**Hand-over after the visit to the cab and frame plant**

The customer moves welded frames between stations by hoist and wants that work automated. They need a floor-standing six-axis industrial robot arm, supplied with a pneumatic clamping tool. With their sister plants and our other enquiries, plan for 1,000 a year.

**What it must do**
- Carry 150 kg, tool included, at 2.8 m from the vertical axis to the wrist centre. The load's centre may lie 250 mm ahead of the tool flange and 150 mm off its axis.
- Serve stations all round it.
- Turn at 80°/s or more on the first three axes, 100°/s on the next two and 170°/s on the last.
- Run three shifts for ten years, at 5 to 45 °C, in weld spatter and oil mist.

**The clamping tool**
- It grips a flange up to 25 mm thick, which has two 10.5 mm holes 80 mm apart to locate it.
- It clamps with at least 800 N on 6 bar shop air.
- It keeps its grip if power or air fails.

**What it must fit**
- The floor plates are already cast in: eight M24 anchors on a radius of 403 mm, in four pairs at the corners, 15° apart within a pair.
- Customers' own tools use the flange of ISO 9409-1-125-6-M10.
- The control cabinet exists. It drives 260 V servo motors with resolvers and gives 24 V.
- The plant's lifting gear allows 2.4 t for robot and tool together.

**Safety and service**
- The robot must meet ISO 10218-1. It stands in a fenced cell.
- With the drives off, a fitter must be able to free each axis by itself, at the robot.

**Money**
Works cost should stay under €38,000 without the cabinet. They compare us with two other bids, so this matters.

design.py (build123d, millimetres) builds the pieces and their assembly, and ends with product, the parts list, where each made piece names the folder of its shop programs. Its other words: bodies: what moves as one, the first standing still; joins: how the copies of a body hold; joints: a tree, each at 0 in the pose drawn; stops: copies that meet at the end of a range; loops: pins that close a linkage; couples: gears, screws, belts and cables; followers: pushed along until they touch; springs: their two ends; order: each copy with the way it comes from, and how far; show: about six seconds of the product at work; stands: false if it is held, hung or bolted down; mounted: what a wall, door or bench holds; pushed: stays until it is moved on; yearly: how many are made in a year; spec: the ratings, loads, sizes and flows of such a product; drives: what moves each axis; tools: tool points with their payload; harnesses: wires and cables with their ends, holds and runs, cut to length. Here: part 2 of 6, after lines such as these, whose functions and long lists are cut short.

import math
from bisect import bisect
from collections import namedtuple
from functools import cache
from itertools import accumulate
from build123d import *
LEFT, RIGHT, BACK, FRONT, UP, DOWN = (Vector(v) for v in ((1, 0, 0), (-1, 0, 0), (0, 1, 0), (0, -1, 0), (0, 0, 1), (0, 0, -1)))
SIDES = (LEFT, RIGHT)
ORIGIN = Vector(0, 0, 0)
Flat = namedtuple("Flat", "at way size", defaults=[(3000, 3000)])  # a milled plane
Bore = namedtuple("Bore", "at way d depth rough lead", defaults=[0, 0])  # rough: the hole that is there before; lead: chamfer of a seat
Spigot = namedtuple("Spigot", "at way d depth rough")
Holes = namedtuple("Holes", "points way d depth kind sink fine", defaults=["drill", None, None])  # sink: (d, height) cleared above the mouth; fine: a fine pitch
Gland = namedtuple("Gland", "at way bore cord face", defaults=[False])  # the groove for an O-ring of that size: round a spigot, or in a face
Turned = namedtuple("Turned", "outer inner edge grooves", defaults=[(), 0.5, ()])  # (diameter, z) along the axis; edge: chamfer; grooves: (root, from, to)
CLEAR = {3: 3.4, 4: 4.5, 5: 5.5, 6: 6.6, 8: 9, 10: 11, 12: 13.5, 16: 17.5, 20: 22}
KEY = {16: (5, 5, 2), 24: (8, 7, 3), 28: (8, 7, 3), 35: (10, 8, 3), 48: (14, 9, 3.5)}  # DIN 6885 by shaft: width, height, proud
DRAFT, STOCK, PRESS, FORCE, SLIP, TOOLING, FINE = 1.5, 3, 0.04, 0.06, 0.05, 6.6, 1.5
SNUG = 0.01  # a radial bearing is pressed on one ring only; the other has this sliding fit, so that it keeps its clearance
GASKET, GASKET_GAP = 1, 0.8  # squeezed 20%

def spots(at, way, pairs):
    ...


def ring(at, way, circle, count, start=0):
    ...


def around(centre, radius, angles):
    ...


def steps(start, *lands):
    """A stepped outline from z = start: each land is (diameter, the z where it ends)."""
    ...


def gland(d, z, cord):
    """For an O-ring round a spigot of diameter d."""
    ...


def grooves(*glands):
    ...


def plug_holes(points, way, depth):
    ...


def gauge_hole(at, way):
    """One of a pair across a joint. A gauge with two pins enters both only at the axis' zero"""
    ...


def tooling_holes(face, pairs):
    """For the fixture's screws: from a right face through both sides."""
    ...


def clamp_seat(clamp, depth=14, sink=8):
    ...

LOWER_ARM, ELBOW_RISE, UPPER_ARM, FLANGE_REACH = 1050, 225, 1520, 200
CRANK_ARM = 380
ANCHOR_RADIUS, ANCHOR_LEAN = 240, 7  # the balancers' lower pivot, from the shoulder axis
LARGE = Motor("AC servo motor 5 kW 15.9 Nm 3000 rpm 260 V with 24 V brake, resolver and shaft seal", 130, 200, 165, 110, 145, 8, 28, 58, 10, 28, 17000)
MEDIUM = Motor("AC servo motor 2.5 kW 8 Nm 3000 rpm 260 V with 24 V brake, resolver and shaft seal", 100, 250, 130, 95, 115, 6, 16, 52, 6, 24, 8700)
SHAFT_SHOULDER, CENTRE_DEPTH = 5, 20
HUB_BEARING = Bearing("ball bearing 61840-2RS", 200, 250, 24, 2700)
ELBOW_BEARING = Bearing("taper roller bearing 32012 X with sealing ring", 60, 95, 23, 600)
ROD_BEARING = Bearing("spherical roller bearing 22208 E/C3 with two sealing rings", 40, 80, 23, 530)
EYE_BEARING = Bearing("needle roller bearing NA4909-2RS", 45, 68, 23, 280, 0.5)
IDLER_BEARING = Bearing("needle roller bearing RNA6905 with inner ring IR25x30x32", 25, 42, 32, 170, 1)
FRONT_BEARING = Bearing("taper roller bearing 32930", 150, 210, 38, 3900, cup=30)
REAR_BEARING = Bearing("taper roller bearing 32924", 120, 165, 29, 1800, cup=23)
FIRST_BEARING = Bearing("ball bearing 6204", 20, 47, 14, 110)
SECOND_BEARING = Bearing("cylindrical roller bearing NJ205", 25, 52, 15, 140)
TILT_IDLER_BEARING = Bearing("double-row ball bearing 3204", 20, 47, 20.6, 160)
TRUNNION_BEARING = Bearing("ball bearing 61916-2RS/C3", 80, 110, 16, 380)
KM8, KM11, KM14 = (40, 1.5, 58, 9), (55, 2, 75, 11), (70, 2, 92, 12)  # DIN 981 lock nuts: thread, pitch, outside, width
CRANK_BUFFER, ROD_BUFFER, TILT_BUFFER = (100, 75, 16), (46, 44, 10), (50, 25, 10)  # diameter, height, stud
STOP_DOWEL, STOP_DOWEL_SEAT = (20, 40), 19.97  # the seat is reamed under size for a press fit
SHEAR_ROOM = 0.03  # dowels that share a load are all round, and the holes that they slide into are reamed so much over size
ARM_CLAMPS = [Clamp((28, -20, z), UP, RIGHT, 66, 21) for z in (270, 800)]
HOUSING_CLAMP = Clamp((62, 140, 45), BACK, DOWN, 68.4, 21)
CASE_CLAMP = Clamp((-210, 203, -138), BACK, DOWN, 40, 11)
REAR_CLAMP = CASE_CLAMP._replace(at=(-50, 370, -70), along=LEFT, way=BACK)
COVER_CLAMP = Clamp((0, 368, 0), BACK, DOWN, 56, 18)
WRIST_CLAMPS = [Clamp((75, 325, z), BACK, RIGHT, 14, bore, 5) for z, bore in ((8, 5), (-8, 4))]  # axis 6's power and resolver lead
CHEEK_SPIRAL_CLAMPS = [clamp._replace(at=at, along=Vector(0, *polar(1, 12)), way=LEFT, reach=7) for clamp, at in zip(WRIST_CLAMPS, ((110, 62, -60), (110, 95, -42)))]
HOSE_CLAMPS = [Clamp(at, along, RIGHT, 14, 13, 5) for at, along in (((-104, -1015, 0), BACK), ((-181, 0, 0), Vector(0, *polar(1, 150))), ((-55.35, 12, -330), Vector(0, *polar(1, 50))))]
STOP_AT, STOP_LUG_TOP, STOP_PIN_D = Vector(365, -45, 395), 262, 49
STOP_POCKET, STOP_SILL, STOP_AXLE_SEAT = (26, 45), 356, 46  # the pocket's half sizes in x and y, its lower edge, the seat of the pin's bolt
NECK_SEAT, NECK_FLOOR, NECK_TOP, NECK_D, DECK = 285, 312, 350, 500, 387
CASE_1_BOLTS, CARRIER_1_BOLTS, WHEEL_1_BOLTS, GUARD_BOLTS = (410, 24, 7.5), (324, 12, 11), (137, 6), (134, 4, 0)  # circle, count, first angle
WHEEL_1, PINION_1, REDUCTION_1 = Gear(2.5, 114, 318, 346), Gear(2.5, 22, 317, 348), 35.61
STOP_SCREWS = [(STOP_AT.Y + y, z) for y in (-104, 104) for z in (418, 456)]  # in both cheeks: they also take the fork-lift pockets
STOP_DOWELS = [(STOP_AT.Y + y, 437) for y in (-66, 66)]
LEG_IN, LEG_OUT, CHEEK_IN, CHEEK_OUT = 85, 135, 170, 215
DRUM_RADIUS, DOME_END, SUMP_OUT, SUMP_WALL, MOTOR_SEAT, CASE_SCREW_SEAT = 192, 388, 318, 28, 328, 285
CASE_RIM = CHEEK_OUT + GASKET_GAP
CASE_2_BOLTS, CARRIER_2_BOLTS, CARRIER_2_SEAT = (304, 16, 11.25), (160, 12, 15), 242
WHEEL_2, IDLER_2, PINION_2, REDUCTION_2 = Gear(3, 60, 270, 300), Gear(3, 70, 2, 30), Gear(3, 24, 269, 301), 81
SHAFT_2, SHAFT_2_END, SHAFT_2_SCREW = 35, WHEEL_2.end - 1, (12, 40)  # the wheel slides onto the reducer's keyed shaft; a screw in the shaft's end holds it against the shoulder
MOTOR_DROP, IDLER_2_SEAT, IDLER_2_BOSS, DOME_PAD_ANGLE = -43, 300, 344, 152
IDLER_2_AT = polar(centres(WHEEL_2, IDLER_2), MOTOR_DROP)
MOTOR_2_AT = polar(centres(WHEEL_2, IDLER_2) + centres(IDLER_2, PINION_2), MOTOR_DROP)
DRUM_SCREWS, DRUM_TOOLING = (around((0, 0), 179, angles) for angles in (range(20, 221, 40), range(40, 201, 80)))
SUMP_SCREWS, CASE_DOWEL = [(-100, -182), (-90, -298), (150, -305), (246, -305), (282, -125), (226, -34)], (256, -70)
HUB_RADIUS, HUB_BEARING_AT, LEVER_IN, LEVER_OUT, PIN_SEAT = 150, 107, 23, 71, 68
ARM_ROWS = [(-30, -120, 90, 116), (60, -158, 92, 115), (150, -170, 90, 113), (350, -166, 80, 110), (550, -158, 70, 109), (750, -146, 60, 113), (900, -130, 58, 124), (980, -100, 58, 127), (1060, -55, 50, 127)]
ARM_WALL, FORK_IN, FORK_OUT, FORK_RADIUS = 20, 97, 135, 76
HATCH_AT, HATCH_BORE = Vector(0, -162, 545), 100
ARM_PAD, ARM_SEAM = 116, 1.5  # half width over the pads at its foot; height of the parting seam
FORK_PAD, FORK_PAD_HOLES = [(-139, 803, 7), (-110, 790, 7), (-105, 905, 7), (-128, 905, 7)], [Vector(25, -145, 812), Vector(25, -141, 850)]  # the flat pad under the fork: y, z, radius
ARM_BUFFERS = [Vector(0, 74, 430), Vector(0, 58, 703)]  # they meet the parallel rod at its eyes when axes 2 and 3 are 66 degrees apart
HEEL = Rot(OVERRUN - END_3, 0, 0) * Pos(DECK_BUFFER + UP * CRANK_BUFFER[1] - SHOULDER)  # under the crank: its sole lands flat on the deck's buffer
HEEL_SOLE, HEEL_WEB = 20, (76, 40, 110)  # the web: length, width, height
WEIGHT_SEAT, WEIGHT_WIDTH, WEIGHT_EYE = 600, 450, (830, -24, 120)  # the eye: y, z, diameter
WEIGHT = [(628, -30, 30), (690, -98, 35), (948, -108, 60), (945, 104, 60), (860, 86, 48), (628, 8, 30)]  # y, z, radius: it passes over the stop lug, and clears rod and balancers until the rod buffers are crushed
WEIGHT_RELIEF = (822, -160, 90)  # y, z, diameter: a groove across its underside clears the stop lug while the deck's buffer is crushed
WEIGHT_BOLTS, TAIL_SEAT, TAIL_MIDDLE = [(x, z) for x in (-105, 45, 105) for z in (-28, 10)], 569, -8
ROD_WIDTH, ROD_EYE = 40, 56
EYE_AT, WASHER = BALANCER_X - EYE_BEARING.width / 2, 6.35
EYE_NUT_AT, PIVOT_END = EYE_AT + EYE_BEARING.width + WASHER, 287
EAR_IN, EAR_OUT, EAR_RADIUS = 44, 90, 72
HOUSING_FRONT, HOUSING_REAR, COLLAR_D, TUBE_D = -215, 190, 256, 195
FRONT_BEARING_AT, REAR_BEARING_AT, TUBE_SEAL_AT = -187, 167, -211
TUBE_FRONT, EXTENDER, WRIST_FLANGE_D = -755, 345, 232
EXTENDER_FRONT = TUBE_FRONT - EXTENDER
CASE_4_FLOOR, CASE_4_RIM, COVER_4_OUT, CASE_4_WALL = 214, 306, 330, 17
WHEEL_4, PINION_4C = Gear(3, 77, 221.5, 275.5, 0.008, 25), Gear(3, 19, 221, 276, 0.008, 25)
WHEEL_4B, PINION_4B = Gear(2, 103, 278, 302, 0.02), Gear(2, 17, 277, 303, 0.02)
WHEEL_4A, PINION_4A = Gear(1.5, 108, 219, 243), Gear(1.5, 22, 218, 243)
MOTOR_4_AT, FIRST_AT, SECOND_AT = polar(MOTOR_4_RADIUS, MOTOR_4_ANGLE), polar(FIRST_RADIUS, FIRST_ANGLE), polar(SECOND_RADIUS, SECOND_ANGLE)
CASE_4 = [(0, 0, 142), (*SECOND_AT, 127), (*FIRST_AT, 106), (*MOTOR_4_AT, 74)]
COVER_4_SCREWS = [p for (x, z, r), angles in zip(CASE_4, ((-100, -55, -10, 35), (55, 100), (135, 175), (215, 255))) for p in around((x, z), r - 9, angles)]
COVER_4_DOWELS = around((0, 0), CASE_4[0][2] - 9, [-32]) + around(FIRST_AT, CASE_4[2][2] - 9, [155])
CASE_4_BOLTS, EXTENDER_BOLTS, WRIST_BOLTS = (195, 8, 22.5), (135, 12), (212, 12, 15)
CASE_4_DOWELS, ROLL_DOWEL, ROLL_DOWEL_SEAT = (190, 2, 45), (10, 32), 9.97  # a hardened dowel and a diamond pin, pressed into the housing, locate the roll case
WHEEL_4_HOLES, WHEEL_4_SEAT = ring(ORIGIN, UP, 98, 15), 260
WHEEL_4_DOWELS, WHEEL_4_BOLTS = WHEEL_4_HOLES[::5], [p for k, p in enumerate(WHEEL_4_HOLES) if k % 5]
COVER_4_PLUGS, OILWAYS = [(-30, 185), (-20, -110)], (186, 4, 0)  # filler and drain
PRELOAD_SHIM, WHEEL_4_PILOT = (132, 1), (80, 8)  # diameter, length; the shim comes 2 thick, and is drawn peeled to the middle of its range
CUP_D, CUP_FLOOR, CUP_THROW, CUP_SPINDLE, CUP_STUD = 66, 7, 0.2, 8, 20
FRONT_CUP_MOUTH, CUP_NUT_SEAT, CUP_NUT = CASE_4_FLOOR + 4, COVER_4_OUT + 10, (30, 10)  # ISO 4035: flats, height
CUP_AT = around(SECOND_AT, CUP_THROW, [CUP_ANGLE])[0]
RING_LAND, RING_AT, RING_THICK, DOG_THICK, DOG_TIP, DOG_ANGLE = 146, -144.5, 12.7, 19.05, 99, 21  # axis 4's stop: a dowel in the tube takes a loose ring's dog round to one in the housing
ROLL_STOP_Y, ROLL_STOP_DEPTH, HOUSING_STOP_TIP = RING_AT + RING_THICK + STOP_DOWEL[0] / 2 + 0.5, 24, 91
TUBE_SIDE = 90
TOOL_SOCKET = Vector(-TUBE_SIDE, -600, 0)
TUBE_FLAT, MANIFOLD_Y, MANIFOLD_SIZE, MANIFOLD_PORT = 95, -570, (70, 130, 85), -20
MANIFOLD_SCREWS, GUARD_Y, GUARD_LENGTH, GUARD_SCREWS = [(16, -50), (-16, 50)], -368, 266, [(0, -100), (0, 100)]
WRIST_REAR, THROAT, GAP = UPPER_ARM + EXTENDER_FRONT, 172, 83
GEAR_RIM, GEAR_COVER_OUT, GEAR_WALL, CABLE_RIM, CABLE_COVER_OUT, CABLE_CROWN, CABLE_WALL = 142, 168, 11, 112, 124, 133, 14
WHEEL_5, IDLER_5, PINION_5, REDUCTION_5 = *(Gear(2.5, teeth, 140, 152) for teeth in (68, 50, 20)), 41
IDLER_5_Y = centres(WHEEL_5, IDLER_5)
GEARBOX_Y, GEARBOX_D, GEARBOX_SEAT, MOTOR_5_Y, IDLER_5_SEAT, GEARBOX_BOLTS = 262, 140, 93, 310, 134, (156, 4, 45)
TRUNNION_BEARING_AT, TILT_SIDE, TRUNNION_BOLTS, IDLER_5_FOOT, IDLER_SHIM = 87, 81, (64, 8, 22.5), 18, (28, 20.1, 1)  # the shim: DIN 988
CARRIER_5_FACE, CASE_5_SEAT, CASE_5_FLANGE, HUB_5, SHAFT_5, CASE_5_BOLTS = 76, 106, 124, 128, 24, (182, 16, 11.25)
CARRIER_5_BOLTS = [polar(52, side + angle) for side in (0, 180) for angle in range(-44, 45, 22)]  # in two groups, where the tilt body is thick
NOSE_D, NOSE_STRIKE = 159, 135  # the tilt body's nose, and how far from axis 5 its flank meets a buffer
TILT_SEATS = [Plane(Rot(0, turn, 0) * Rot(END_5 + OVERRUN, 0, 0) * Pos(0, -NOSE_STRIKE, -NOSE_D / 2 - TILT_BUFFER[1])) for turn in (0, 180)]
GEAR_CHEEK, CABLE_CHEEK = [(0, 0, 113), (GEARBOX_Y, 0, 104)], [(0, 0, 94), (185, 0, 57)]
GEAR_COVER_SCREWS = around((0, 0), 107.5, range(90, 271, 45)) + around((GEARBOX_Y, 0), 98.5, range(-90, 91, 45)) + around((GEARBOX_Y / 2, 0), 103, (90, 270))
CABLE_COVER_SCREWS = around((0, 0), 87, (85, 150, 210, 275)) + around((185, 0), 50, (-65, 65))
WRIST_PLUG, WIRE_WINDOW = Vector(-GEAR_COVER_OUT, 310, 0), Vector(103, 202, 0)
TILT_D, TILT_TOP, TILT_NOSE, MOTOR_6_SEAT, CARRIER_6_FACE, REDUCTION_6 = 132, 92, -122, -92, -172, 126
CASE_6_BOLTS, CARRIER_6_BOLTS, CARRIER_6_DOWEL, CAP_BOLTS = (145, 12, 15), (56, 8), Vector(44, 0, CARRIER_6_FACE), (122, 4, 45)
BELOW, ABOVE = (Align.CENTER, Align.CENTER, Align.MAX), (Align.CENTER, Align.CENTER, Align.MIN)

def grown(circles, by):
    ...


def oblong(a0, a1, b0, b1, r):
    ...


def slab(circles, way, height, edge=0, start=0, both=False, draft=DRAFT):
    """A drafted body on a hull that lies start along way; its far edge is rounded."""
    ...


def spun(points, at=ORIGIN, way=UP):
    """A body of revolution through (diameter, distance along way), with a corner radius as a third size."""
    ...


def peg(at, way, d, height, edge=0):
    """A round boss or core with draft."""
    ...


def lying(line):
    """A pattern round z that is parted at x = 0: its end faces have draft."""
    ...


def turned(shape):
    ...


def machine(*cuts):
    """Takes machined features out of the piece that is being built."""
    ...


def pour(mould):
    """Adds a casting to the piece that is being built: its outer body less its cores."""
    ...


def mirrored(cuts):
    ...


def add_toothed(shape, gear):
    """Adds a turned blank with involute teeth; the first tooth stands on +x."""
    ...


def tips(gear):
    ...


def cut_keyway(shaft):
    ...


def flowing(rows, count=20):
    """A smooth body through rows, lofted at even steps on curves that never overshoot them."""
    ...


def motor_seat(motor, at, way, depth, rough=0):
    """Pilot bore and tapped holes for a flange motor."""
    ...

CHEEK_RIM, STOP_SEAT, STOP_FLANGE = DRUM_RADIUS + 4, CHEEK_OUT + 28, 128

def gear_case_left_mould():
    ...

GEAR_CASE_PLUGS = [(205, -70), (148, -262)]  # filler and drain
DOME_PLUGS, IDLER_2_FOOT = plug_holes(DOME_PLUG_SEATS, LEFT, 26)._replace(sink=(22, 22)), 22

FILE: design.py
GEAR_CASE_LEFT_CUTS = [
    Flat(LEFT * CASE_RIM, RIGHT), Bore(LEFT * CASE_RIM, RIGHT, 325, 44, 314, 1), Bore((IDLER_2_SEAT - 4, *IDLER_2_AT), RIGHT, 54, 4),
    Bore((IDLER_2_SEAT, *IDLER_2_AT), RIGHT, IDLER_2_FOOT, 24, 0, 0.5), Holes([Vector(CASE_RIM, *CASE_DOWEL)], RIGHT, 10, 13, "dowel"),
    Bore((MOTOR_SEAT + 4, *MOTOR_2_AT), LEFT, 170, 4), *motor_seat(LARGE, (MOTOR_SEAT, *MOTOR_2_AT), LEFT, 26),
    Holes(spots((CASE_SCREW_SEAT, 0, 0), LEFT, DRUM_SCREWS), LEFT, CLEAR[10], 72, sink=(26, 66)),
    Holes(spots((CASE_SCREW_SEAT, 0, 0), LEFT, SUMP_SCREWS), LEFT, CLEAR[10], 72, sink=(18, 48)), DOME_PLUGS, plug_holes(spots(LEFT * SUMP_OUT, LEFT, GEAR_CASE_PLUGS), LEFT, 19)]
GEAR_CASE_RIGHT_CUTS = mirrored(GEAR_CASE_LEFT_CUTS)


@cache
def make_gear_case_left():
    with BuildPart() as case:
        pour(gear_case_left_mould())
        machine(*GEAR_CASE_LEFT_CUTS)
    return case.part


def make_gear_case_right():
    left = make_gear_case_left()
    with BuildPart() as case:
        mirror(left, about=Plane.YZ)
    return case.part


@cache
def stop_bracket_mould():  # with its four M20 and two dowels it outlasts the pin, which bends at about 90 kN and so takes up an overrun
    x, (a, b) = STOP_AT.X, STOP_POCKET
    with BuildPart() as outer:
        add(slab(oblong(CHEEK_OUT - 5.5, STOP_SEAT + 5.5, 397, 478, 8), BACK, STOP_FLANGE, 3, both=True))
        add(slab([(236, 413, 8), (292, STOP_SILL + 12, 10), (x - 42, STOP_SILL + 12, 10), (x - 42, 446, 10), (232, 466, 8)], BACK, 56, 4, both=True))
        add(slab(oblong(x - 56, x + 56, STOP_SILL, 428, 10), BACK, b + 28, 5, both=True))
        add(spun([(0, -60), (38, -60), (34, 0), (38, 60), (0, 60)], (278, 0, 422), BACK), mode=Mode.SUBTRACT)  # iron isn't poured thicker
    return outer.part, [slab(oblong(x - a, x + a, STOP_SILL - 40, 480, 6), BACK, b, 3, both=True)]


STOP_BRACKET_DOWELS = Holes(spots((CHEEK_OUT, -STOP_AT.Y, 0), RIGHT, STOP_DOWELS), RIGHT, STOP_DOWEL[0] + SHEAR_ROOM, 19, "dowel")
STOP_AXLE_TAP = Holes([Vector(STOP_AT.X - STOP_POCKET[0] + 1, 0, STOP_AT.Z)], LEFT, 20, 34, "tap")
STOP_BRACKET_CUTS = [Flat((CHEEK_OUT, 0, 0), RIGHT), Holes(spots((CHEEK_OUT, -STOP_AT.Y, 0), RIGHT, STOP_SCREWS), RIGHT, CLEAR[20], 35), STOP_BRACKET_DOWELS,
                     Bore((STOP_AT.X + STOP_AXLE_SEAT + 11, 0, STOP_AT.Z), LEFT, 33, 11), Holes([Vector(STOP_AT.X + STOP_AXLE_SEAT, 0, STOP_AT.Z)], LEFT, 20, STOP_AXLE_SEAT), STOP_AXLE_TAP]
STOP_BOLT_SEATS = [Flat((STOP_SEAT, way * (STOP_FLANGE - 20), 437), LEFT, (48, 100)) for way in (-1, 1)]


def make_stop_bracket():
    with BuildPart() as bracket:
        pour(stop_bracket_mould())
        machine(*STOP_BRACKET_CUTS, *STOP_BOLT_SEATS)
    return bracket.part


@cache
def lower_arm_mould():
    with BuildPart() as outer:
        add(flowing(ARM_ROWS))
        add(flowing([(z, front - ARM_SEAM, front + 12, 3) for z, front, rear, half in ARM_ROWS[1:-1]]))
        add(slab(oblong(-110, 30, 100, 400, 24), LEFT, ARM_PAD, 4, both=True))
        add(slab(FORK_PAD, LEFT, 90, 3, both=True))
        for at, d, half in ((ORIGIN, 2 * HUB_RADIUS, LEG_OUT + STOCK), (UP * LOWER_ARM, 2 * FORK_RADIUS, FORK_OUT + STOCK)):
            add(spun([(0, -half), (d - 4, -half, 8), (d + 4, 0), (d - 4, half, 8), (0, half)], at, LEFT))
        add(spun([(0, -20), (146, -20), (146, STOCK), (0, STOCK + 2)], HATCH_AT, FRONT))
    with BuildPart() as core:
        add(flowing([(z, front + ARM_WALL, rear - ARM_WALL, 94) for z, front, rear, half in ARM_ROWS[2:-1]]))
        add(slab([(-200, -150, 60), (160, -150, 60), (160, 120, 60), (-20, 120, 60), (-200, 30, 60)], LEFT, LEG_IN, 50, both=True))
        add(slab(oblong(4 - LEG_IN, LEG_IN - 4, -145, 40, 50), UP, 70, 0, 90))  # it opens the hollow to the gap between the legs, and leaves the harness a blunt edge
        add(slab(oblong(-20, 210, -100, 400, 40), LEFT, LEG_IN - 4, 10, both=True))  # room for the crank
        add(slab(oblong(-200, 150, LOWER_ARM - 125, LOWER_ARM + 130, 40), LEFT, FORK_IN, 20, both=True))
        add(slab(oblong(0, 140, LOWER_ARM - 270, LOWER_ARM, 30), LEFT, 80, 8, both=True))  # room for the upper arm's lever
        add(spun([(0, -50), (HATCH_BORE - 6, -50), (HATCH_BORE - 6, 50), (0, 52)], HATCH_AT, FRONT))
        add(peg(LEFT * 70, LEFT, 115, 110))
        add(peg(RIGHT * 70, RIGHT, 231, 110))
    return outer.part, [core.part]


LEG_RIGHT = HUB_BEARING_AT + HUB_BEARING.width
ARM_TOOLING = Holes(ring(LEFT * LEG_OUT, LEFT, 212, 4, 45), LEFT, TOOLING, LEG_OUT - LEG_IN + 6)  # for the fixture's screws
ELBOW_TOOLING = tooling_holes(UP * LOWER_ARM + RIGHT * FORK_OUT, around((0, 0), 60, (-120, -60)))
LOWER_ARM_CUTS = [
    Flat(LEFT * LEG_OUT, LEFT), Bore(LEFT * LEG_OUT, LEFT, 120, 8, 110, 1), Holes(ring(LEFT * LEG_OUT, LEFT, *CARRIER_2_BOLTS), LEFT, 16, 38, "tap"),
    Holes([Vector(ARM_PAD, *c.at[1:]) for c in ARM_CLAMPS], LEFT, 8, 26, "tap"),
    Holes([Vector(ARM_PAD, 0, ANCHOR_RADIUS)], LEFT, 16, 27, "tap"),  # a screw through the left anchor shaft locks the arm for service
    Flat(RIGHT * FORK_OUT, RIGHT), Flat(RIGHT * LEG_RIGHT, RIGHT, (460, 460)),
    Bore(RIGHT * LEG_RIGHT, RIGHT, HUB_BEARING.outside + SNUG, HUB_BEARING.width, 226, 1),
    *[Bore(UP * LOWER_ARM + side * FORK_OUT, side, KM14[0] + 2, FORK_OUT - FORK_IN + 1, 0, 1) for side in SIDES],
    Bore(HATCH_AT + FRONT * 6, FRONT, 150, 6, 92), Bore(HATCH_AT, FRONT, HATCH_BORE, 14, 92, 1),
    Holes(FORK_PAD_HOLES, FRONT, 6, 12, "tap"), *[Holes([at], BACK, 10, 26, "tap", (50, 6)) for at in ARM_BUFFERS], gauge_hole((LEG_OUT - 14, -HUB_RADIUS + 1, 0), FRONT)]


def make_lower_arm():
    with BuildPart() as arm:
        pour(lower_arm_mould())
        machine(ARM_TOOLING, *ELBOW_TOOLING, *LOWER_ARM_CUTS)
    return arm.part


@cache
def crank_mould():
    middle, half = (LEVER_IN + LEVER_OUT) / 2, (LEVER_OUT - LEVER_IN) / 2
    sole, (length, width, height) = CRANK_BUFFER[0] / 2, HEEL_WEB
    tail = oblong(TAIL_SEAT - 10, WEIGHT_SEAT + 5.8, TAIL_MIDDLE - 44, TAIL_MIDDLE + 44, 12)
    with BuildPart() as heel:
        add(slab(oblong(-sole, sole, 0, HEEL_SOLE, 6), RIGHT, sole, 4, both=True))
        add(slab(oblong(-length / 2, length / 2, 4, height, 8), RIGHT, width / 2, 6, both=True))
        fillet(heel.edges(Select.NEW), 5)
    with BuildPart() as outer:
        add(slab([(0, 0, 100), (TAIL_SEAT - 20, TAIL_MIDDLE, 46)], RIGHT, half, 6, middle, both=True))
        add(peg(RIGHT * middle, RIGHT, 218, LEG_OUT + STOCK - middle))
        add(peg(RIGHT * middle, LEFT, 218, half + 1, 5))
        add(slab(tail, RIGHT, 135 - middle, 5, middle))
        add(slab(tail, LEFT, 135 + middle, 5, -middle))
        add(HEEL * heel.part)
        add(spun([(0, 10), (114, 10), (112, middle), (117, 145), (0, 145)], way=RIGHT), mode=Mode.SUBTRACT)
    return outer.part, []


def pin_seat(y):
    return [Bore((-LEVER_OUT - 1, y, 0), RIGHT, 68, LEVER_OUT + 1 - PIN_SEAT), Bore((-PIN_SEAT, y, 0), RIGHT, 50, PIN_SEAT - LEVER_IN + 1, 0, 1)]


CRANK_TOOLING = Holes(spots(RIGHT * LEVER_OUT, RIGHT, [(140, -70), (140, 68), (300, -56), (300, 50), (490, -40), (490, 28)]), RIGHT, TOOLING, 50)  # for the fixture's screws
CRANK_CUTS = [
    Bore(RIGHT * (LEG_OUT + 4), RIGHT, 224, 4, 108), Spigot(RIGHT * LEG_OUT, RIGHT, HUB_BEARING.bore + PRESS, LEG_OUT - HUB_BEARING_AT, 218),
    Bore(RIGHT * LEG_OUT, RIGHT, 120, 8, 114, 1), Holes(ring(RIGHT * LEG_OUT, RIGHT, *CARRIER_2_BOLTS), RIGHT, 16, 38, "tap"), *pin_seat(CRANK_ARM),
    Flat(BACK * WEIGHT_SEAT, BACK), Holes(spots(BACK * WEIGHT_SEAT, BACK, WEIGHT_BOLTS), BACK, CLEAR[20], 37), gauge_hole((-60, -108.5, 0), FRONT)]
CRANK_BOLT_SEATS = [Flat((side.X * LEG_OUT, TAIL_SEAT, TAIL_MIDDLE), FRONT, (2 * depth, 120)) for side, depth in ((RIGHT, 50), (LEFT, 108))]


def make_crank():
    with BuildPart() as crank:
        pour(crank_mould())
        machine(CRANK_TOOLING, *CRANK_CUTS, *CRANK_BOLT_SEATS)
    return crank.part


@cache
def counterweight_mould():  # cast steel with a cored lifting eye, as iron isn't poured this thick
    half, (y, z, d) = WEIGHT_WIDTH / 2, WEIGHT_EYE
    core = spun([(0, -half - 50), (d - 4, -half - 50), (d, -half + 5), (d, half - 5), (d - 4, half + 50), (0, half + 50)], (0, y, z), LEFT)
    relief = spun([(0, -half - 1), (WEIGHT_RELIEF[2] + 12, -half - 1), (WEIGHT_RELIEF[2], 0), (WEIGHT_RELIEF[2] + 12, half + 1), (0, half + 1)], (0, *WEIGHT_RELIEF[:2]), LEFT)
    return slab(grown(WEIGHT, 4), LEFT, half, 18, both=True) - relief, [core]


COUNTERWEIGHT_CUTS = [Flat(BACK * WEIGHT_SEAT, FRONT), Holes(spots(BACK * WEIGHT_SEAT, FRONT, WEIGHT_BOLTS), FRONT, 20, 42, "tap")]


def make_counterweight():
    with BuildPart() as weight:
        pour(counterweight_mould())
        machine(*COUNTERWEIGHT_CUTS)
    return weight.part


@cache
def parallel_rod_mould():
    half = ROD_WIDTH / 2 + STOCK
    with BuildPart() as outer:
        add(slab([(0, 60, 27), (0, LOWER_ARM - 60, 27)], LEFT, 18, 9, both=True))
        for z, inward in ((0, 1), (LOWER_ARM, -1)):
            add(slab([(0, z, ROD_EYE - 6), (0, z + inward * 170, 22)], LEFT, 19, 8, both=True))
            add(spun([(0, -half), (2 * ROD_EYE - 1.5, -half, 4), (2 * ROD_EYE, 0), (2 * ROD_EYE - 1.5, half, 4), (0, half)], UP * z, LEFT))
            add(spun([(0, -30), (66, -30), (64, 0), (66, 30), (0, 30)], UP * z, LEFT), mode=Mode.SUBTRACT)
    return outer.part, []


ROD_TOOLING = Holes([Vector(ROD_WIDTH / 2, 0, z) for z in (140, 400, LOWER_ARM - 400, LOWER_ARM - 140)], LEFT, TOOLING, ROD_WIDTH)  # for the fixture's screws
PARALLEL_ROD_CUTS = [Flat(side * ROD_WIDTH / 2, side) for side in (RIGHT, LEFT)] + [
    Bore((ROD_WIDTH / 2, 0, z), LEFT, ROD_BEARING.outside - PRESS / 2, (ROD_WIDTH + ROD_BEARING.width) / 2, 62, 1) for z in (0, LOWER_ARM)]


def make_parallel_rod():
    with BuildPart() as rod:
        pour(parallel_rod_mould())
        machine(ROD_TOOLING, *PARALLEL_ROD_CUTS)
    return rod.part


@cache
def arm_housing_mould():
    axis, front, rear = UP * ELBOW_RISE, HOUSING_FRONT - STOCK, HOUSING_REAR + STOCK
    with BuildPart() as outer:
        add(spun([(0, front - 7), (COLLAR_D - 20, front), (COLLAR_D, front + 30, 40), (COLLAR_D, -115, 30), (222, -80), (222, rear), (0, rear + 4)], axis, BACK))
        Box(238, 1000, 1000, mode=Mode.INTERSECT)  # two flats on the collar for the jaws
        add(slab(oblong(-125, rear - 6, ELBOW_RISE - 113, ELBOW_RISE + 113, 44), LEFT, 120, 36, both=True))
        add(slab([(0, 0, EAR_RADIUS), (50, 150, 30), (-75, 150, 30)], LEFT, EAR_OUT + STOCK, 6, both=True))
        add(slab([(10, 8, 58), (CRANK_ARM, 0, 48), (335, 58, 24)], RIGHT, LEVER_OUT, 6))  # lever for the parallel rod
        add(slab([(30, 40, 20), (184, 36, 20), (150, 130, 20), (30, 130, 20)], RIGHT, LEVER_OUT - 8, 6))
    with BuildPart() as core:
        add(spun([(0, front - 63), (202, front - 60), (202, 110, 20), (152, 150), (152, rear + 60), (0, rear + 63)], axis, BACK))
    with BuildPart() as gap:
        add(slab(oblong(-150, 110, -120, ELBOW_RISE - 114, 20), LEFT, EAR_IN, 8, both=True))
        add(slab(oblong(60, CRANK_ARM + 90, -100, ELBOW_RISE - 112, 20), LEFT, LEVER_IN, 4, both=True))
    return outer.part, [core.part, gap.part]


def ear_cuts(side):
    return [Bore(side * (EAR_OUT + 4), side, 2 * FORK_RADIUS + 14, 4), Bore(side * EAR_OUT, side, 84, EAR_OUT - LEVER_IN + 1),
            Bore(side * EAR_OUT, side, ELBOW_BEARING.outside - PRESS, ELBOW_BEARING.width, 84, 1)]


HOUSING_TOOLING = Holes(spots(RIGHT * LEVER_OUT, RIGHT, [(130, -25), (140, 75), (300, -25), (300, 25)]), RIGHT, TOOLING, 50)  # for the fixture's screws
HOUSING_OILWAYS = Holes(ring((0, HOUSING_REAR, ELBOW_RISE), BACK, *OILWAYS), BACK, 15, 85)

ARM_HOUSING_CUTS = [
    Flat(BACK * HOUSING_FRONT, FRONT), Bore((0, HOUSING_FRONT, ELBOW_RISE), FRONT, FRONT_BEARING.outside - PRESS, FRONT_BEARING_AT + FRONT_BEARING.width - HOUSING_FRONT, 200, 1),
    Flat((0, HOUSING_REAR, ELBOW_RISE + 40), BACK, (400, 320)), Bore((0, HOUSING_REAR, ELBOW_RISE), BACK, REAR_BEARING.outside - PRESS, HOUSING_REAR - REAR_BEARING_AT, 150, 1),
    Holes(ring((0, HOUSING_REAR, ELBOW_RISE), BACK, *CASE_4_BOLTS), BACK, 10, 22, "tap"), Holes(ring((0, HOUSING_REAR, ELBOW_RISE), BACK, *CASE_4_DOWELS), BACK, ROLL_DOWEL_SEAT, ROLL_DOWEL[1] / 2, "ream"),
    *ear_cuts(LEFT), *ear_cuts(RIGHT), *pin_seat(CRANK_ARM), HOUSING_OILWAYS,
    clamp_seat(HOUSING_CLAMP, sink=0), Holes([Vector(0, ROLL_STOP_Y, ELBOW_RISE + COLLAR_D / 2)], UP, STOP_DOWEL_SEAT, 30, "dowel"), gauge_hole((119, -175, ELBOW_RISE), LEFT)]


def make_arm_housing():
    with BuildPart() as housing:
        pour(arm_housing_mould())
        machine(HOUSING_TOOLING, *ARM_HOUSING_CUTS)
    return housing.part


def shaft_seats(y, way, proud, cup_proud):
    """The first shaft's bearing seat, relieved under the inner ring, and the seat of the second shaft's cup."""
    first, cup = spots(BACK * y, way, [FIRST_AT, CUP_AT])
    depth = FIRST_BEARING.width - proud
    return [Bore(first, way, FIRST_BEARING.outside - 6, depth + 2), Bore(first, way, FIRST_BEARING.outside + SNUG, depth, FIRST_BEARING.outside - 6, 0.5),
            Bore(cup, way, CUP_D, SECOND_BEARING.width + CUP_FLOOR - cup_proud, 0, 1)]


@cache
def roll_case_mould():
    rim = CASE_4_RIM + STOCK
    with BuildPart() as outer:
        add(slab(CASE_4, FRONT, rim - HOUSING_REAR + STOCK, 6, -rim))
    with BuildPart() as core:
        add(slab(grown(CASE_4, -CASE_4_WALL), FRONT, rim - CASE_4_FLOOR, 3, -rim))
        add(peg(BACK * 220, FRONT, 159, 60))
    return outer.part, [core.part]


CASE_4_SCREW_SEAT = CASE_4_FLOOR - 11
CASE_OILWAYS = Holes(ring(BACK * HOUSING_REAR, FRONT, OILWAYS[0] + 4, *OILWAYS[1:]), FRONT, 15, 26)
CASE_4_LEVEL = plug_holes([Vector(CASE_4[0][2] - 1, 245, 0)], LEFT, 21)  # the oil stands up to it
CASE_4_GLAND = Gland(BACK * HOUSING_REAR, FRONT, 209, 3, True)  # outside the bolts and the oilways
ROLL_CASE_CUTS = [
    Flat(BACK * HOUSING_REAR, FRONT), *motor_seat(MEDIUM, (MOTOR_4_AT[0], HOUSING_REAR, MOTOR_4_AT[1]), FRONT, 25),
    Bore(BACK * HOUSING_REAR, FRONT, REAR_BEARING.outside + 1, 25, 155), CASE_4_GLAND, Flat(BACK * CASE_4_RIM, BACK), *shaft_seats(CASE_4_FLOOR, BACK, 0, FRONT_CUP_MOUTH - CASE_4_FLOOR),
    Holes(ring(BACK * CASE_4_SCREW_SEAT, BACK, *CASE_4_BOLTS), BACK, CLEAR[10], 15, sink=(18, 12)), Holes(ring(BACK * CASE_4_FLOOR, BACK, *CASE_4_DOWELS), BACK, ROLL_DOWEL[0], 26, "ream"),
    Holes(spots(BACK * CASE_4_RIM, BACK, COVER_4_SCREWS), BACK, 6, 16, "tap"), Holes(spots(BACK * CASE_4_RIM, BACK, COVER_4_DOWELS), BACK, 6, 8, "dowel"),
    CASE_OILWAYS, CASE_4_LEVEL, clamp_seat(CASE_CLAMP, 12)]


def make_roll_case():
    with BuildPart() as case:
        pour(roll_case_mould())
        machine(*ROLL_CASE_CUTS)
    return case.part


@cache
def roll_cover_mould():
    rim = CASE_4_RIM - STOCK
    with BuildPart() as outer:
        add(slab(CASE_4, BACK, COVER_4_OUT - rim, 12, rim))
        add(slab(oblong(-120, 30, COVER_CLAMP.reach - 1, COVER_CLAMP.reach + 26, 8), BACK, 66, 4, COVER_4_OUT - 12))  # rib that carries the cable clamp
        add(peg((CUP_AT[0], COVER_4_OUT - 2, CUP_AT[1]), BACK, CUP_D + 16, CUP_NUT_SEAT + STOCK + 2 - COVER_4_OUT, 4))
    return outer.part, []


COVER_4_RIM, COVER_4_SCREW_SEAT, SLEEVE_SEAL, END_FLOAT = CASE_4_RIM + GASKET_GAP, CASE_4_RIM + 12, (70, 90, 10), 0.3
ROLL_COVER_CUTS = [
    Flat(BACK * COVER_4_RIM, FRONT), *shaft_seats(COVER_4_RIM, FRONT, GASKET_GAP - END_FLOAT, GASKET_GAP - END_FLOAT), Bore(BACK * COVER_4_RIM, FRONT, 74, 24),
    Bore(BACK * COVER_4_RIM, FRONT, *SLEEVE_SEAL[1:], 74, 1), Holes(spots(BACK * COVER_4_RIM, FRONT, COVER_4_DOWELS), FRONT, 6, 26, "ream"),
    Holes(spots(BACK * COVER_4_SCREW_SEAT, BACK, COVER_4_SCREWS), BACK, CLEAR[6], 14, sink=(12, 13)), plug_holes(spots(BACK * COVER_4_OUT, BACK, COVER_4_PLUGS), BACK, 28),
    Holes(spots(BACK * CUP_NUT_SEAT, BACK, [CUP_AT]), BACK, CUP_STUD + 1, 14, sink=(40, STOCK + 1)), *[clamp_seat(clamp, sink=0) for clamp in (COVER_CLAMP, REAR_CLAMP)]]


def make_roll_cover():
    with BuildPart() as cover:
        pour(roll_cover_mould())
        machine(*ROLL_COVER_CUTS)
    return cover.part


@cache
def wrist_fork_mould():
    rear = WRIST_REAR + STOCK
    with BuildPart() as outer:
        add(slab(grown(GEAR_CHEEK, 4), RIGHT, GEAR_RIM + STOCK))
        add(slab(grown(CABLE_CHEEK, 3), LEFT, CABLE_RIM + STOCK))
        add(slab([(200, 0, 50), (345, 0, 62)], LEFT, CABLE_RIM - 1, 8))
        add(spun([(0, 150), (206, 150), (206, 385, 10), (WRIST_FLANGE_D, 398), (WRIST_FLANGE_D, rear), (0, rear + 4)], way=BACK))
        add(slab(grown(GEAR_CHEEK, -GEAR_WALL), LEFT, GEAR_RIM + 1 - GEARBOX_SEAT, 2, -GEAR_RIM - 1 - STOCK), mode=Mode.SUBTRACT)  # gear chamber
        add(slab(oblong(20, IDLER_5_Y + 26.5, -103, 103, 4), RIGHT, 13, 2, 90))  # rib under the idler's pin
        for y, d, seat in ((0, 212, CASE_5_SEAT), (IDLER_5_Y, 38, IDLER_5_SEAT)):
            add(peg((-90, y, 0), RIGHT, d, seat + STOCK - 90))
        add(slab(grown(CABLE_CHEEK, -CABLE_WALL), RIGHT, 16, 3, -WIRE_WINDOW.X - 16), mode=Mode.SUBTRACT)  # room for the wires
    with BuildPart() as core:
        add(spun([(0, THROAT + 14), (180, THROAT + 14, 5), (180, rear + 150), (0, rear + 153)], way=BACK))
        split(bisect_by=Plane.YZ.offset(-80))
    with BuildPart() as throat:
        add(slab(oblong(-150, THROAT, -150, 150, 20), LEFT, GAP, 6, both=True))
        for seat in TILT_SEATS:
            add(peg(seat.origin - seat.z_dir * 35, seat.z_dir, TILT_BUFFER[0] + 6, 35), mode=Mode.SUBTRACT)
    return outer.part, [core.part, throat.part]


WRIST_FLANGE_CUTS = [Flat(BACK * WRIST_REAR, BACK), Bore(BACK * WRIST_REAR, BACK, 186, 6, 158, 1)]
WRIST_FORK_CUTS = [
    Flat(RIGHT * GEAR_RIM, RIGHT), Bore(RIGHT * (CASE_5_SEAT + 4), RIGHT, 201.6, 4), Bore(RIGHT * CASE_5_SEAT, RIGHT, 160, 24, 0, 1),
    Holes(ring(RIGHT * CASE_5_SEAT, RIGHT, *CASE_5_BOLTS), RIGHT, 8, 14, "tap"), Bore((-IDLER_5_SEAT - 4, IDLER_5_Y, 0), RIGHT, 42, 4),
    Bore((-IDLER_5_SEAT, IDLER_5_Y, 0), RIGHT, IDLER_5_FOOT, 24, 0, 0.5), Bore((-GEARBOX_SEAT - 4, GEARBOX_Y, 0), RIGHT, 174, 4),
    Bore((-GEARBOX_SEAT, GEARBOX_Y, 0), RIGHT, GEARBOX_D, 40, 0, 1), Holes(ring((-GEARBOX_SEAT, GEARBOX_Y, 0), RIGHT, *GEARBOX_BOLTS), RIGHT, 8, 14, "tap"),
    Holes(spots(RIGHT * GEAR_RIM, RIGHT, GEAR_COVER_SCREWS), RIGHT, 5, 12, "tap"),
    Flat((CABLE_RIM, 70, 0), LEFT, (520, 400)), Bore(LEFT * WIRE_WINDOW.X, LEFT, 104, 21), Bore(WIRE_WINDOW, LEFT, 30, 19, 0, 1.5),
    Bore(LEFT * WIRE_WINDOW.X, LEFT, TRUNNION_BEARING.outside + SNUG, TRUNNION_BEARING.width + 1, 104, 1),  # this bearing floats; the reducer locates the tilt body
    Holes(spots(LEFT * CABLE_RIM, LEFT, CABLE_COVER_SCREWS), LEFT, 5, 12, "tap"), Holes([Vector(CABLE_RIM, *c.at[1:]) for c in WRIST_CLAMPS], LEFT, 5, 24, "tap"),
    *[clamp_seat(clamp, 8, 0) for clamp in CHEEK_SPIRAL_CLAMPS],
    Holes(ring(BACK * WRIST_REAR, BACK, *WRIST_BOLTS), BACK, 10, 20, "tap"), *[Holes([seat.origin], seat.z_dir, TILT_BUFFER[2], 16, "tap") for seat in TILT_SEATS], gauge_hole((95, 0, 94.5), UP)]


def make_wrist_fork():
    with BuildPart() as fork:
        pour(wrist_fork_mould())
        machine(*WRIST_FLANGE_CUTS, *WRIST_FORK_CUTS)
    return fork.part


@cache
def gear_cover_mould():
    rim = GEAR_RIM - STOCK
    with BuildPart() as core:
        add(slab([(0, 0, 95), (200, 0, 86)], RIGHT, GEAR_COVER_OUT - 7 - rim, 8, rim))
        add(peg(RIGHT * (GEAR_COVER_OUT - 6), LEFT, 22, 8, 2), mode=Mode.SUBTRACT)
    return slab(GEAR_CHEEK, RIGHT, GEAR_COVER_OUT - rim, 18, rim), [core.part]


COVER_GRIP, WRIST_FILLER = 7, plug_holes([WRIST_PLUG], RIGHT, 30)
GEAR_COVER_CUTS = [Flat(RIGHT * (GEAR_RIM + GASKET_GAP), LEFT), Holes(spots(RIGHT * (GEAR_RIM + COVER_GRIP), RIGHT, GEAR_COVER_SCREWS), RIGHT, CLEAR[5], 9, sink=(12, 20)),
                   WRIST_FILLER, clamp_seat(HOSE_CLAMPS[1], 6.5, 2)]


def make_gear_cover():
    with BuildPart() as cover:
        pour(gear_cover_mould())
        machine(*GEAR_COVER_CUTS)
    return cover.part


@cache
def cable_cover_mould():
    rim = CABLE_RIM - STOCK
    crown = lambda wall: spun([(0, rim), (162 - 2 * wall, rim), (160 - 2 * wall, CABLE_CROWN - wall, 12 - wall), (0, CABLE_CROWN - wall)], way=LEFT)
    return slab(CABLE_CHEEK, LEFT, CABLE_COVER_OUT - rim, 7, rim) + crown(0), [slab(grown(CABLE_CHEEK, -16), LEFT, 10, 3, rim) + crown(6)]


CABLE_COVER_CUTS = [Flat(LEFT * (CABLE_RIM + GASKET_GAP), RIGHT), Holes(spots(LEFT * (CABLE_RIM + COVER_GRIP), LEFT, CABLE_COVER_SCREWS), LEFT, CLEAR[5], 9, sink=(10, 6))]


def make_cable_cover():
    with BuildPart() as cover:
        pour(cable_cover_mould())
        machine(*CABLE_COVER_CUTS)
    return cover.part


@cache
def tilt_body_mould():
    nose, top = TILT_NOSE - STOCK, TILT_TOP + STOCK
    with BuildPart() as outer:
        add(lying([(NOSE_D, nose), (NOSE_D, TILT_NOSE + 20, 3), (TILT_D, TILT_NOSE + 36, 10), (TILT_D, top)]))
        add(peg(LEFT * 20, LEFT, 102, TILT_SIDE + STOCK - 20))
        add(peg(ORIGIN, RIGHT, 136, CARRIER_5_FACE + STOCK))
    return outer.part, [spun([(0, nose - 52), (110, nose - 50), (110, top + 50), (0, top + 52)])]


# While the tilt wheel is pressed on, an anvil reaches its shaft through the trunnion, this hole and the reducer's open centre. A plug then keeps the oil in
ANVIL_WAY = plug_holes([RIGHT * (CARRIER_5_FACE - 5)], RIGHT, 21)
TILT_BODY_CUTS = [
    Flat(UP * TILT_NOSE, DOWN), Bore(UP * TILT_NOSE, DOWN, 118, 32, 108, 1), Holes(ring(UP * TILT_NOSE, DOWN, *CASE_6_BOLTS), DOWN, 6, 15, "tap"),
    Flat(UP * TILT_TOP, UP), Bore(UP * TILT_TOP, UP, 113, 5, 108, 0.5), Holes(ring(UP * TILT_TOP, UP, *CAP_BOLTS), UP, 4, 11, "tap"),
    Flat(LEFT * TILT_SIDE, LEFT), Bore(LEFT * TILT_SIDE, LEFT, 46, 34, 0, 0.5), Holes(ring(LEFT * TILT_SIDE, LEFT, *TRUNNION_BOLTS), LEFT, 6, 18, "tap"),
    Flat(RIGHT * CARRIER_5_FACE, RIGHT, (400, 150)), Bore(RIGHT * CARRIER_5_FACE, RIGHT, 40, 5, 0, 0.5), Holes(spots(RIGHT * CARRIER_5_FACE, RIGHT, CARRIER_5_BOLTS), RIGHT, 12, 20, "tap"),
    ANVIL_WAY, gauge_hole((TILT_SIDE - 8, -49.5, 0), FRONT), gauge_hole((0, -79.5, TILT_NOSE + 9), FRONT)]


def make_tilt_body():
    with BuildPart() as body:
        pour(tilt_body_mould())
        machine(*TILT_BODY_CUTS)
    return body.part


# ================================================================ gears and their shafts
def gear_piece(shape, gear, shaft=None, cuts=()):
    with BuildPart() as wheel:
        add_toothed(shape, gear)
        machine(*cuts)
        if shaft:
            cut_keyway(shaft)
    return wheel.part


def plain_wheel(gear, bore, hub=(), tight=PRESS / 2):
    end = hub[1] if hub else gear.end
    return Turned(steps(gear.start, (tips(gear), gear.end), *([hub] if hub else [])), steps(gear.start, (bore - tight, end)))


CENTRE_WHEEL = Turned(steps(WHEEL_1.start, (tips(WHEEL_1), WHEEL_1.end)), steps(WHEEL_1.start, (150, 322), (121, 338), (156, WHEEL_1.end)))
CENTRE_WHEEL_CUTS = [Holes(ring(UP * 338, UP, *WHEEL_1_BOLTS), UP, CLEAR[6], 18)]
# A motor's pinion is keyed; the screw in the shaft's end draws it onto the shoulder, so that no force passes through the motor's bearings.
PINION_1_SEAT = DECK - LARGE.reach - 1
TURN_PINION = plain_wheel(PINION_1, LARGE.shaft, (44, DECK - SHAFT_SHOULDER))._replace(inner=steps(PINION_1.start, (36, PINION_1_SEAT), (LARGE.shaft - PRESS / 2, DECK - SHAFT_SHOULDER)))
SHOULDER_PINION = plain_wheel(PINION_2, LARGE.shaft, (44, MOTOR_SEAT - SHAFT_SHOULDER))
ROLL_PINION = Turned(steps(HOUSING_REAR + SHAFT_SHOULDER, (26, PINION_4A.start), (tips(PINION_4A), PINION_4A.end)), steps(HOUSING_REAR + SHAFT_SHOULDER, (MEDIUM.shaft - PRESS / 4, PINION_4A.end)))
SHOULDER_WHEEL, SHOULDER_IDLER = plain_wheel(WHEEL_2, SHAFT_2, tight=0), plain_wheel(IDLER_2, IDLER_BEARING.outside)
FIRST_KEY, SECOND_KEY = (24, 230, 20), (48, 289.5, 25)  # shaft, z, length
FIRST_WHEEL = plain_wheel(WHEEL_4A, FIRST_KEY[0], tight=0.03)
# The second wheel is shrunk on against the pinion's teeth; the fit alone holds 1,100 N m, and the peak asks 640.
SECOND_WHEEL = Turned(steps(PINION_4C.end, (84, WHEEL_4B.start), (tips(WHEEL_4B), WHEEL_4B.end)), steps(PINION_4C.end, (SECOND_KEY[0] - FORCE, WHEEL_4B.end)))
TILT_PINION, TILT_WHEEL = (Turned(steps(HUB_5, (40, gear.start), (tips(gear), gear.end)), steps(HUB_5, (SHAFT_5 - 0.03, gear.end))) for gear in (PINION_5, WHEEL_5))
IDLER_5_FROM = IDLER_5_SEAT + IDLER_SHIM[2]
IDLER_5_TO = IDLER_5_FROM + TILT_IDLER_BEARING.width
TILT_IDLER = Turned(steps(IDLER_5_FROM + 1, (62, IDLER_5.start), (tips(IDLER_5), IDLER_5.end), (62, IDLER_5_TO)), steps(IDLER_5_FROM + 1, (TILT_IDLER_BEARING.outside - PRESS / 2, IDLER_5_TO)))
REAR_BEARING_END = REAR_BEARING_AT + REAR_BEARING.width
WHEEL_4_NOSE, WHEEL_4_GLAND = HOUSING_REAR - WHEEL_4_PILOT[1], gland(WHEEL_4_PILOT[0], HOUSING_REAR - 4, 2)
ROLL_WHEEL = Turned(steps(WHEEL_4_NOSE, (WHEEL_4_PILOT[0] - SNUG, HOUSING_REAR), (REAR_BEARING.bore - 1, REAR_BEARING_END + PRELOAD_SHIM[1]), (PRELOAD_SHIM[0], WHEEL_4.start),
                          (tips(WHEEL_4), WHEEL_4.end)), steps(WHEEL_4_NOSE, (70, WHEEL_4.end)), grooves=grooves(WHEEL_4_GLAND))
ROLL_WHEEL_CUTS = [Holes([p + UP * WHEEL_4_SEAT for p in WHEEL_4_BOLTS], UP, CLEAR[10], 72, sink=(17, WHEEL_4.end - WHEEL_4_SEAT)),
                   Holes([p + UP * HOUSING_REAR for p in WHEEL_4_DOWELS], DOWN, ROLL_DOWEL[0] + SHEAR_ROOM, ROLL_DOWEL[1] / 2 + 2, "dowel")]
FIRST_SHAFT = Turned(steps(CASE_4_FLOOR - 13, (FIRST_BEARING.bore + 0.01, CASE_4_FLOOR), (24, WHEEL_4A.end), (28, PINION_4B.start), (tips(PINION_4B), PINION_4B.end),
                           (26, CASE_4_RIM), (FIRST_BEARING.bore + 0.01, CASE_4_RIM + 13)))
SECOND_SHAFT = Turned(steps(FRONT_CUP_MOUTH - 14, (SECOND_BEARING.bore + 0.02, FRONT_CUP_MOUTH), (31, PINION_4C.start), (tips(PINION_4C), PINION_4C.end), (SECOND_KEY[0], WHEEL_4B.end + 1),
                            (31, CASE_4_RIM), (SECOND_BEARING.bore + 0.02, CASE_4_RIM + 14)), steps(FRONT_CUP_MOUTH - 14, (CLEAR[12], CASE_4_RIM + 14)))
IDLER_PIN = Turned(steps(-22, (IDLER_2_FOOT + 0.03, 0), (IDLER_BEARING.bore - SNUG, IDLER_BEARING.width), (IDLER_BEARING.outside, IDLER_BEARING.width + 4)))  # the idler runs between its head and the case
TILT_IDLER_PIN = Turned(steps(IDLER_5_SEAT - 22, (IDLER_5_FOOT + 0.03, IDLER_5_SEAT), (TILT_IDLER_BEARING.bore - SNUG, IDLER_5_TO), (IDLER_SHIM[0], IDLER_5_TO + 3)))  # it bears 1.9 kN at the axis' peak


def make_centre_wheel():
    return gear_piece(CENTRE_WHEEL, WHEEL_1, cuts=CENTRE_WHEEL_CUTS)


def make_turn_pinion():
    return gear_piece(TURN_PINION, PINION_1, LARGE.shaft)


def make_shoulder_pinion():
    return gear_piece(SHOULDER_PINION, PINION_2, LARGE.shaft)


def make_shoulder_idler():
    return gear_piece(SHOULDER_IDLER, IDLER_2)


def make_shoulder_wheel():
    return gear_piece(SHOULDER_WHEEL, WHEEL_2, SHAFT_2)


def make_roll_pinion():
    return gear_piece(ROLL_PINION, PINION_4A, MEDIUM.shaft)


def make_first_wheel():
    return gear_piece(FIRST_WHEEL, WHEEL_4A, FIRST_KEY[0])


def make_second_wheel():
    return gear_piece(SECOND_WHEEL, WHEEL_4B, SECOND_KEY[0])


def make_roll_wheel():
    return gear_piece(ROLL_WHEEL, WHEEL_4, cuts=ROLL_WHEEL_CUTS)


def pinion_shaft(shape, gear, key):
    shaft, z, length = key
    width, height, proud = KEY[shaft]
    with BuildPart() as piece:
        add_toothed(shape, gear)
        with BuildSketch(Plane.YZ.offset(shaft / 2 + proud - height)):
            with Locations((0, z)):
                SlotOverall(length, width, rotation=90)
        extrude(amount=height, mode=Mode.SUBTRACT)
    return piece.part


def make_first_shaft():
    return pinion_shaft(FIRST_SHAFT, PINION_4B, FIRST_KEY)


def make_second_shaft():
    return pinion_shaft(SECOND_SHAFT, PINION_4C, SECOND_KEY)


def make_tilt_pinion():
    return gear_piece(TILT_PINION, PINION_5, SHAFT_5)


def make_tilt_idler():
    return gear_piece(TILT_IDLER, IDLER_5)


def make_tilt_wheel():
    return gear_piece(TILT_WHEEL, WHEEL_5, SHAFT_5)


# ================================================================ turned pieces
def turned_piece(shape, cuts=()):
    with BuildPart() as piece:
        add(turned(shape))
        machine(*cuts)
    return piece.part


def make_idler_pin():
    return turned_piece(IDLER_PIN)


def make_tilt_idler_pin():
    return turned_piece(TILT_IDLER_PIN)


# The cups: z from the bearing's shoulder
STUD_END, STUD_THREAD, SPINDLE_SOCKET, CUP_GLAND = -44, (-32, -13), -9, gland(CUP_D, -CUP_FLOOR / 2, 2)
ECCENTRIC_CUP = Turned(steps(-CUP_FLOOR, (CUP_D - SNUG, SECOND_BEARING.width)))
SETTING_CUP = Turned(steps(STUD_END, (16, STUD_THREAD[0]), (CUP_STUD, -CUP_FLOOR), (CUP_D - SNUG, SECOND_BEARING.width)), grooves=grooves(CUP_GLAND))
CUP_CUTS = [Bore((CUP_THROW, 0, SECOND_BEARING.width), UP, SECOND_BEARING.outside - 6, SECOND_BEARING.width + 1),
            Bore((CUP_THROW, 0, SECOND_BEARING.width), UP, SECOND_BEARING.outside + SNUG, SECOND_BEARING.width, SECOND_BEARING.outside - 6, 0.5), Holes([DOWN], UP, CUP_SPINDLE + 0.3, 12)]
TOMMY_HOLE = Holes([Vector(8, 0, STUD_END + 6)], LEFT, 5, 18)  # it points along the throw
SPINDLE_FROM = FRONT_CUP_MOUTH - SECOND_BEARING.width - CUP_FLOOR
SPINDLE_LENGTH = CASE_4_RIM + SECOND_BEARING.width - SPINDLE_SOCKET - SPINDLE_FROM


def cup(shape, *cuts):
    with BuildPart() as piece:
        add(turned(shape))
        machine(*CUP_CUTS, *cuts)
        Box(CUP_SPINDLE + SLIP, CUP_SPINDLE + SLIP, -SPINDLE_SOCKET, align=BELOW, mode=Mode.SUBTRACT)
    return piece.part


def make_eccentric_cup():
    return cup(ECCENTRIC_CUP)


def make_setting_cup():
    return cup(SETTING_CUP, TOMMY_HOLE)


def make_cup_spindle():  # key steel
    with BuildPart() as spindle:
        Box(CUP_SPINDLE, CUP_SPINDLE, SPINDLE_LENGTH, align=ABOVE)
    return spindle.part


TUBE_GLANDS = [gland(118, z, 2) for z in (185, DECK - 10)]  # in the reducer and in the deck
GAITER_SEAT, GAITER_NECK = DECK + 6, DECK + 20
CABLE_TUBE = Turned(steps(165, (118 - 2 * SLIP, DECK), (150, GAITER_SEAT), (118, GAITER_NECK)), steps(165, (108, GAITER_NECK)), 1.5, grooves(*TUBE_GLANDS))
CABLE_TUBE_CUTS = [Holes(ring(UP * GAITER_SEAT, UP, *GUARD_BOLTS), UP, CLEAR[6], 8)]


def make_cable_tube():
    return turned_piece(CABLE_TUBE, CABLE_TUBE_CUTS)


STOP_PIN = Turned(steps(-165, (STOP_PIN_D, 30)), edge=1)
STOP_PIN_CUTS = [Holes([LEFT * STOP_PIN_D / 2], LEFT, 20.5, STOP_PIN_D + 2)]
STOP_SHIM = (28, 20.1, 1)  # DIN 988: its thickness is picked to suit the cast pocket


def make_stop_pin():
    return turned_piece(STOP_PIN, STOP_PIN_CUTS)


HATCH_GLAND = gland(HATCH_BORE, -6, 4)  # its O-ring holds the hatch, which is levered out to reach the harness
HATCH = Turned([*steps(-12, (HATCH_BORE - 3 * SLIP, 0), (144, 4)), (134, 8)], edge=1, grooves=grooves(HATCH_GLAND))


def make_hatch():
    return turned_piece(HATCH)


# One shaft runs through the elbow and carries both balancers. The journals are pressed into the fork; the shaft's nuts push them against the taper bearings, and their own nuts centre the arm.
PIVOT_LANDS, JOURNAL_END, SHAFT_THREAD_END = ((EYE_BEARING.bore - SNUG, EYE_NUT_AT - 4), (KM8[0], PIVOT_END)), FORK_OUT + 13, FORK_OUT + 26
ELBOW_JOURNAL = Turned(steps(EAR_OUT, (KM14[0] + 2 + PRESS / 2, FORK_OUT - 4), (KM14[0], JOURNAL_END)), steps(EAR_OUT, (ELBOW_BEARING.bore, JOURNAL_END)))
HALF_SHAFT = steps(0, (ELBOW_BEARING.bore - SNUG, JOURNAL_END - 4), (KM11[0], SHAFT_THREAD_END), (52, EYE_AT - WASHER), *PIVOT_LANDS)[1:]
ELBOW_SHAFT = Turned([(d, -z) for d, z in HALF_SHAFT[::-1]] + HALF_SHAFT)
ANCHOR_SHAFT = Turned(steps(CHEEK_IN + 1, (50 + FORCE, CHEEK_OUT), (62, EYE_AT - WASHER), *PIVOT_LANDS), steps(CHEEK_IN + 1, (CLEAR[16], PIVOT_END)))  # bored for the arm's locking screw


def make_elbow_journal():
    return turned_piece(ELBOW_JOURNAL)


def make_elbow_shaft():
    return turned_piece(ELBOW_SHAFT)


def make_anchor_shaft():
    return turned_piece(ANCHOR_SHAFT)

def make_washer(outside, bore, thick):
    with BuildPart() as washer:
        with BuildSketch():
            Circle(outside / 2)
            Circle(bore / 2, mode=Mode.SUBTRACT)
        extrude(amount=thick)
    return washer.part


def make_support_washer():  # wider than the eye's bore, so that a balancer can't leave its pivot
    return make_washer(EYE_BEARING.outside + 8, EYE_BEARING.bore + 0.5, WASHER)


ROD_NUT_AT = ROD_WIDTH / 2 + 1
ROD_PIN = Turned([*steps(-PIN_SEAT - 6, (62, -PIN_SEAT), (50 + FORCE, -ROD_BEARING.width / 2), (ROD_BEARING.bore + 0.02, ROD_NUT_AT - 8)), *steps(ROD_NUT_AT - 7, (KM8[0], ROD_NUT_AT + 12))])
ROD_SPACER = Turned(steps(ROD_BEARING.width / 2, (52, ROD_NUT_AT)), steps(ROD_BEARING.width / 2, (ROD_BEARING.bore + 0.2, ROD_NUT_AT)))


def make_rod_pin():
    return turned_piece(ROD_PIN)


def make_rod_spacer():
    return turned_piece(ROD_SPACER)


ARM_TUBE = Turned(steps(TUBE_FRONT, (TUBE_D, HOUSING_FRONT - 5), (180, FRONT_BEARING_AT), (FRONT_BEARING.bore + PRESS, FRONT_BEARING_AT + 42), (RING_LAND, -95), (132, REAR_BEARING_AT - 12),
                        (REAR_BEARING.bore + PRESS, HOUSING_REAR)),
                  [*steps(TUBE_FRONT, (104, TUBE_FRONT + 6), (92, TUBE_FRONT + 28)), (100, TUBE_FRONT + 32), (162, TUBE_FRONT + 32), (162, -330), (78, -170),
                   (78, 150), *steps(153, (74, WHEEL_4_NOSE - 1), (WHEEL_4_PILOT[0], HOUSING_REAR))], 1)
ARM_TUBE_CUTS = [
    Holes(ring(UP * TUBE_FRONT, DOWN, *EXTENDER_BOLTS), DOWN, 12, 22, "tap"), Holes([p + UP * HOUSING_REAR for p in WHEEL_4_BOLTS], UP, 10, 24, "tap"),
    Holes([p + UP * HOUSING_REAR for p in WHEEL_4_DOWELS], UP, ROLL_DOWEL_SEAT, ROLL_DOWEL[1] / 2, "dowel"),
    Flat((0, -TUBE_FLAT, -435), FRONT, (300, 410)), Holes(spots((0, -TUBE_FLAT, MANIFOLD_Y), FRONT, MANIFOLD_SCREWS) + spots((0, -TUBE_FLAT, GUARD_Y), FRONT, GUARD_SCREWS), FRONT, 6, 18, "tap"),
    Holes([Vector(0, -TUBE_FLAT, MANIFOLD_Y + MANIFOLD_PORT)], FRONT, 22, 17), *[Flat((side.X * TUBE_SIDE, 0, -505), side, (300, 540)) for side in SIDES],
    Holes([Vector(TOOL_SOCKET.X, 0, TOOL_SOCKET.Y)], RIGHT, 16, 14, "tap", fine=FINE),
    Holes([Vector(0, -RING_LAND / 2, ROLL_STOP_Y)], FRONT, STOP_DOWEL_SEAT, ROLL_STOP_DEPTH, "dowel"), gauge_hole((TUBE_SIDE, 0, -250), LEFT)]


def make_arm_tube():
    return turned_piece(ARM_TUBE, ARM_TUBE_CUTS)


ARM_EXTENDER = Turned(steps(EXTENDER_FRONT - 5, (186 - 3 * SLIP, EXTENDER_FRONT), (WRIST_FLANGE_D, EXTENDER_FRONT + 18), (192, TUBE_FRONT), (104 - SLIP, TUBE_FRONT + 5)),
                      [*steps(EXTENDER_FRONT - 5, (168, TUBE_FRONT - 23)), (100, TUBE_FRONT - 23), *steps(TUBE_FRONT - 19, (92, TUBE_FRONT + 5))], 1)
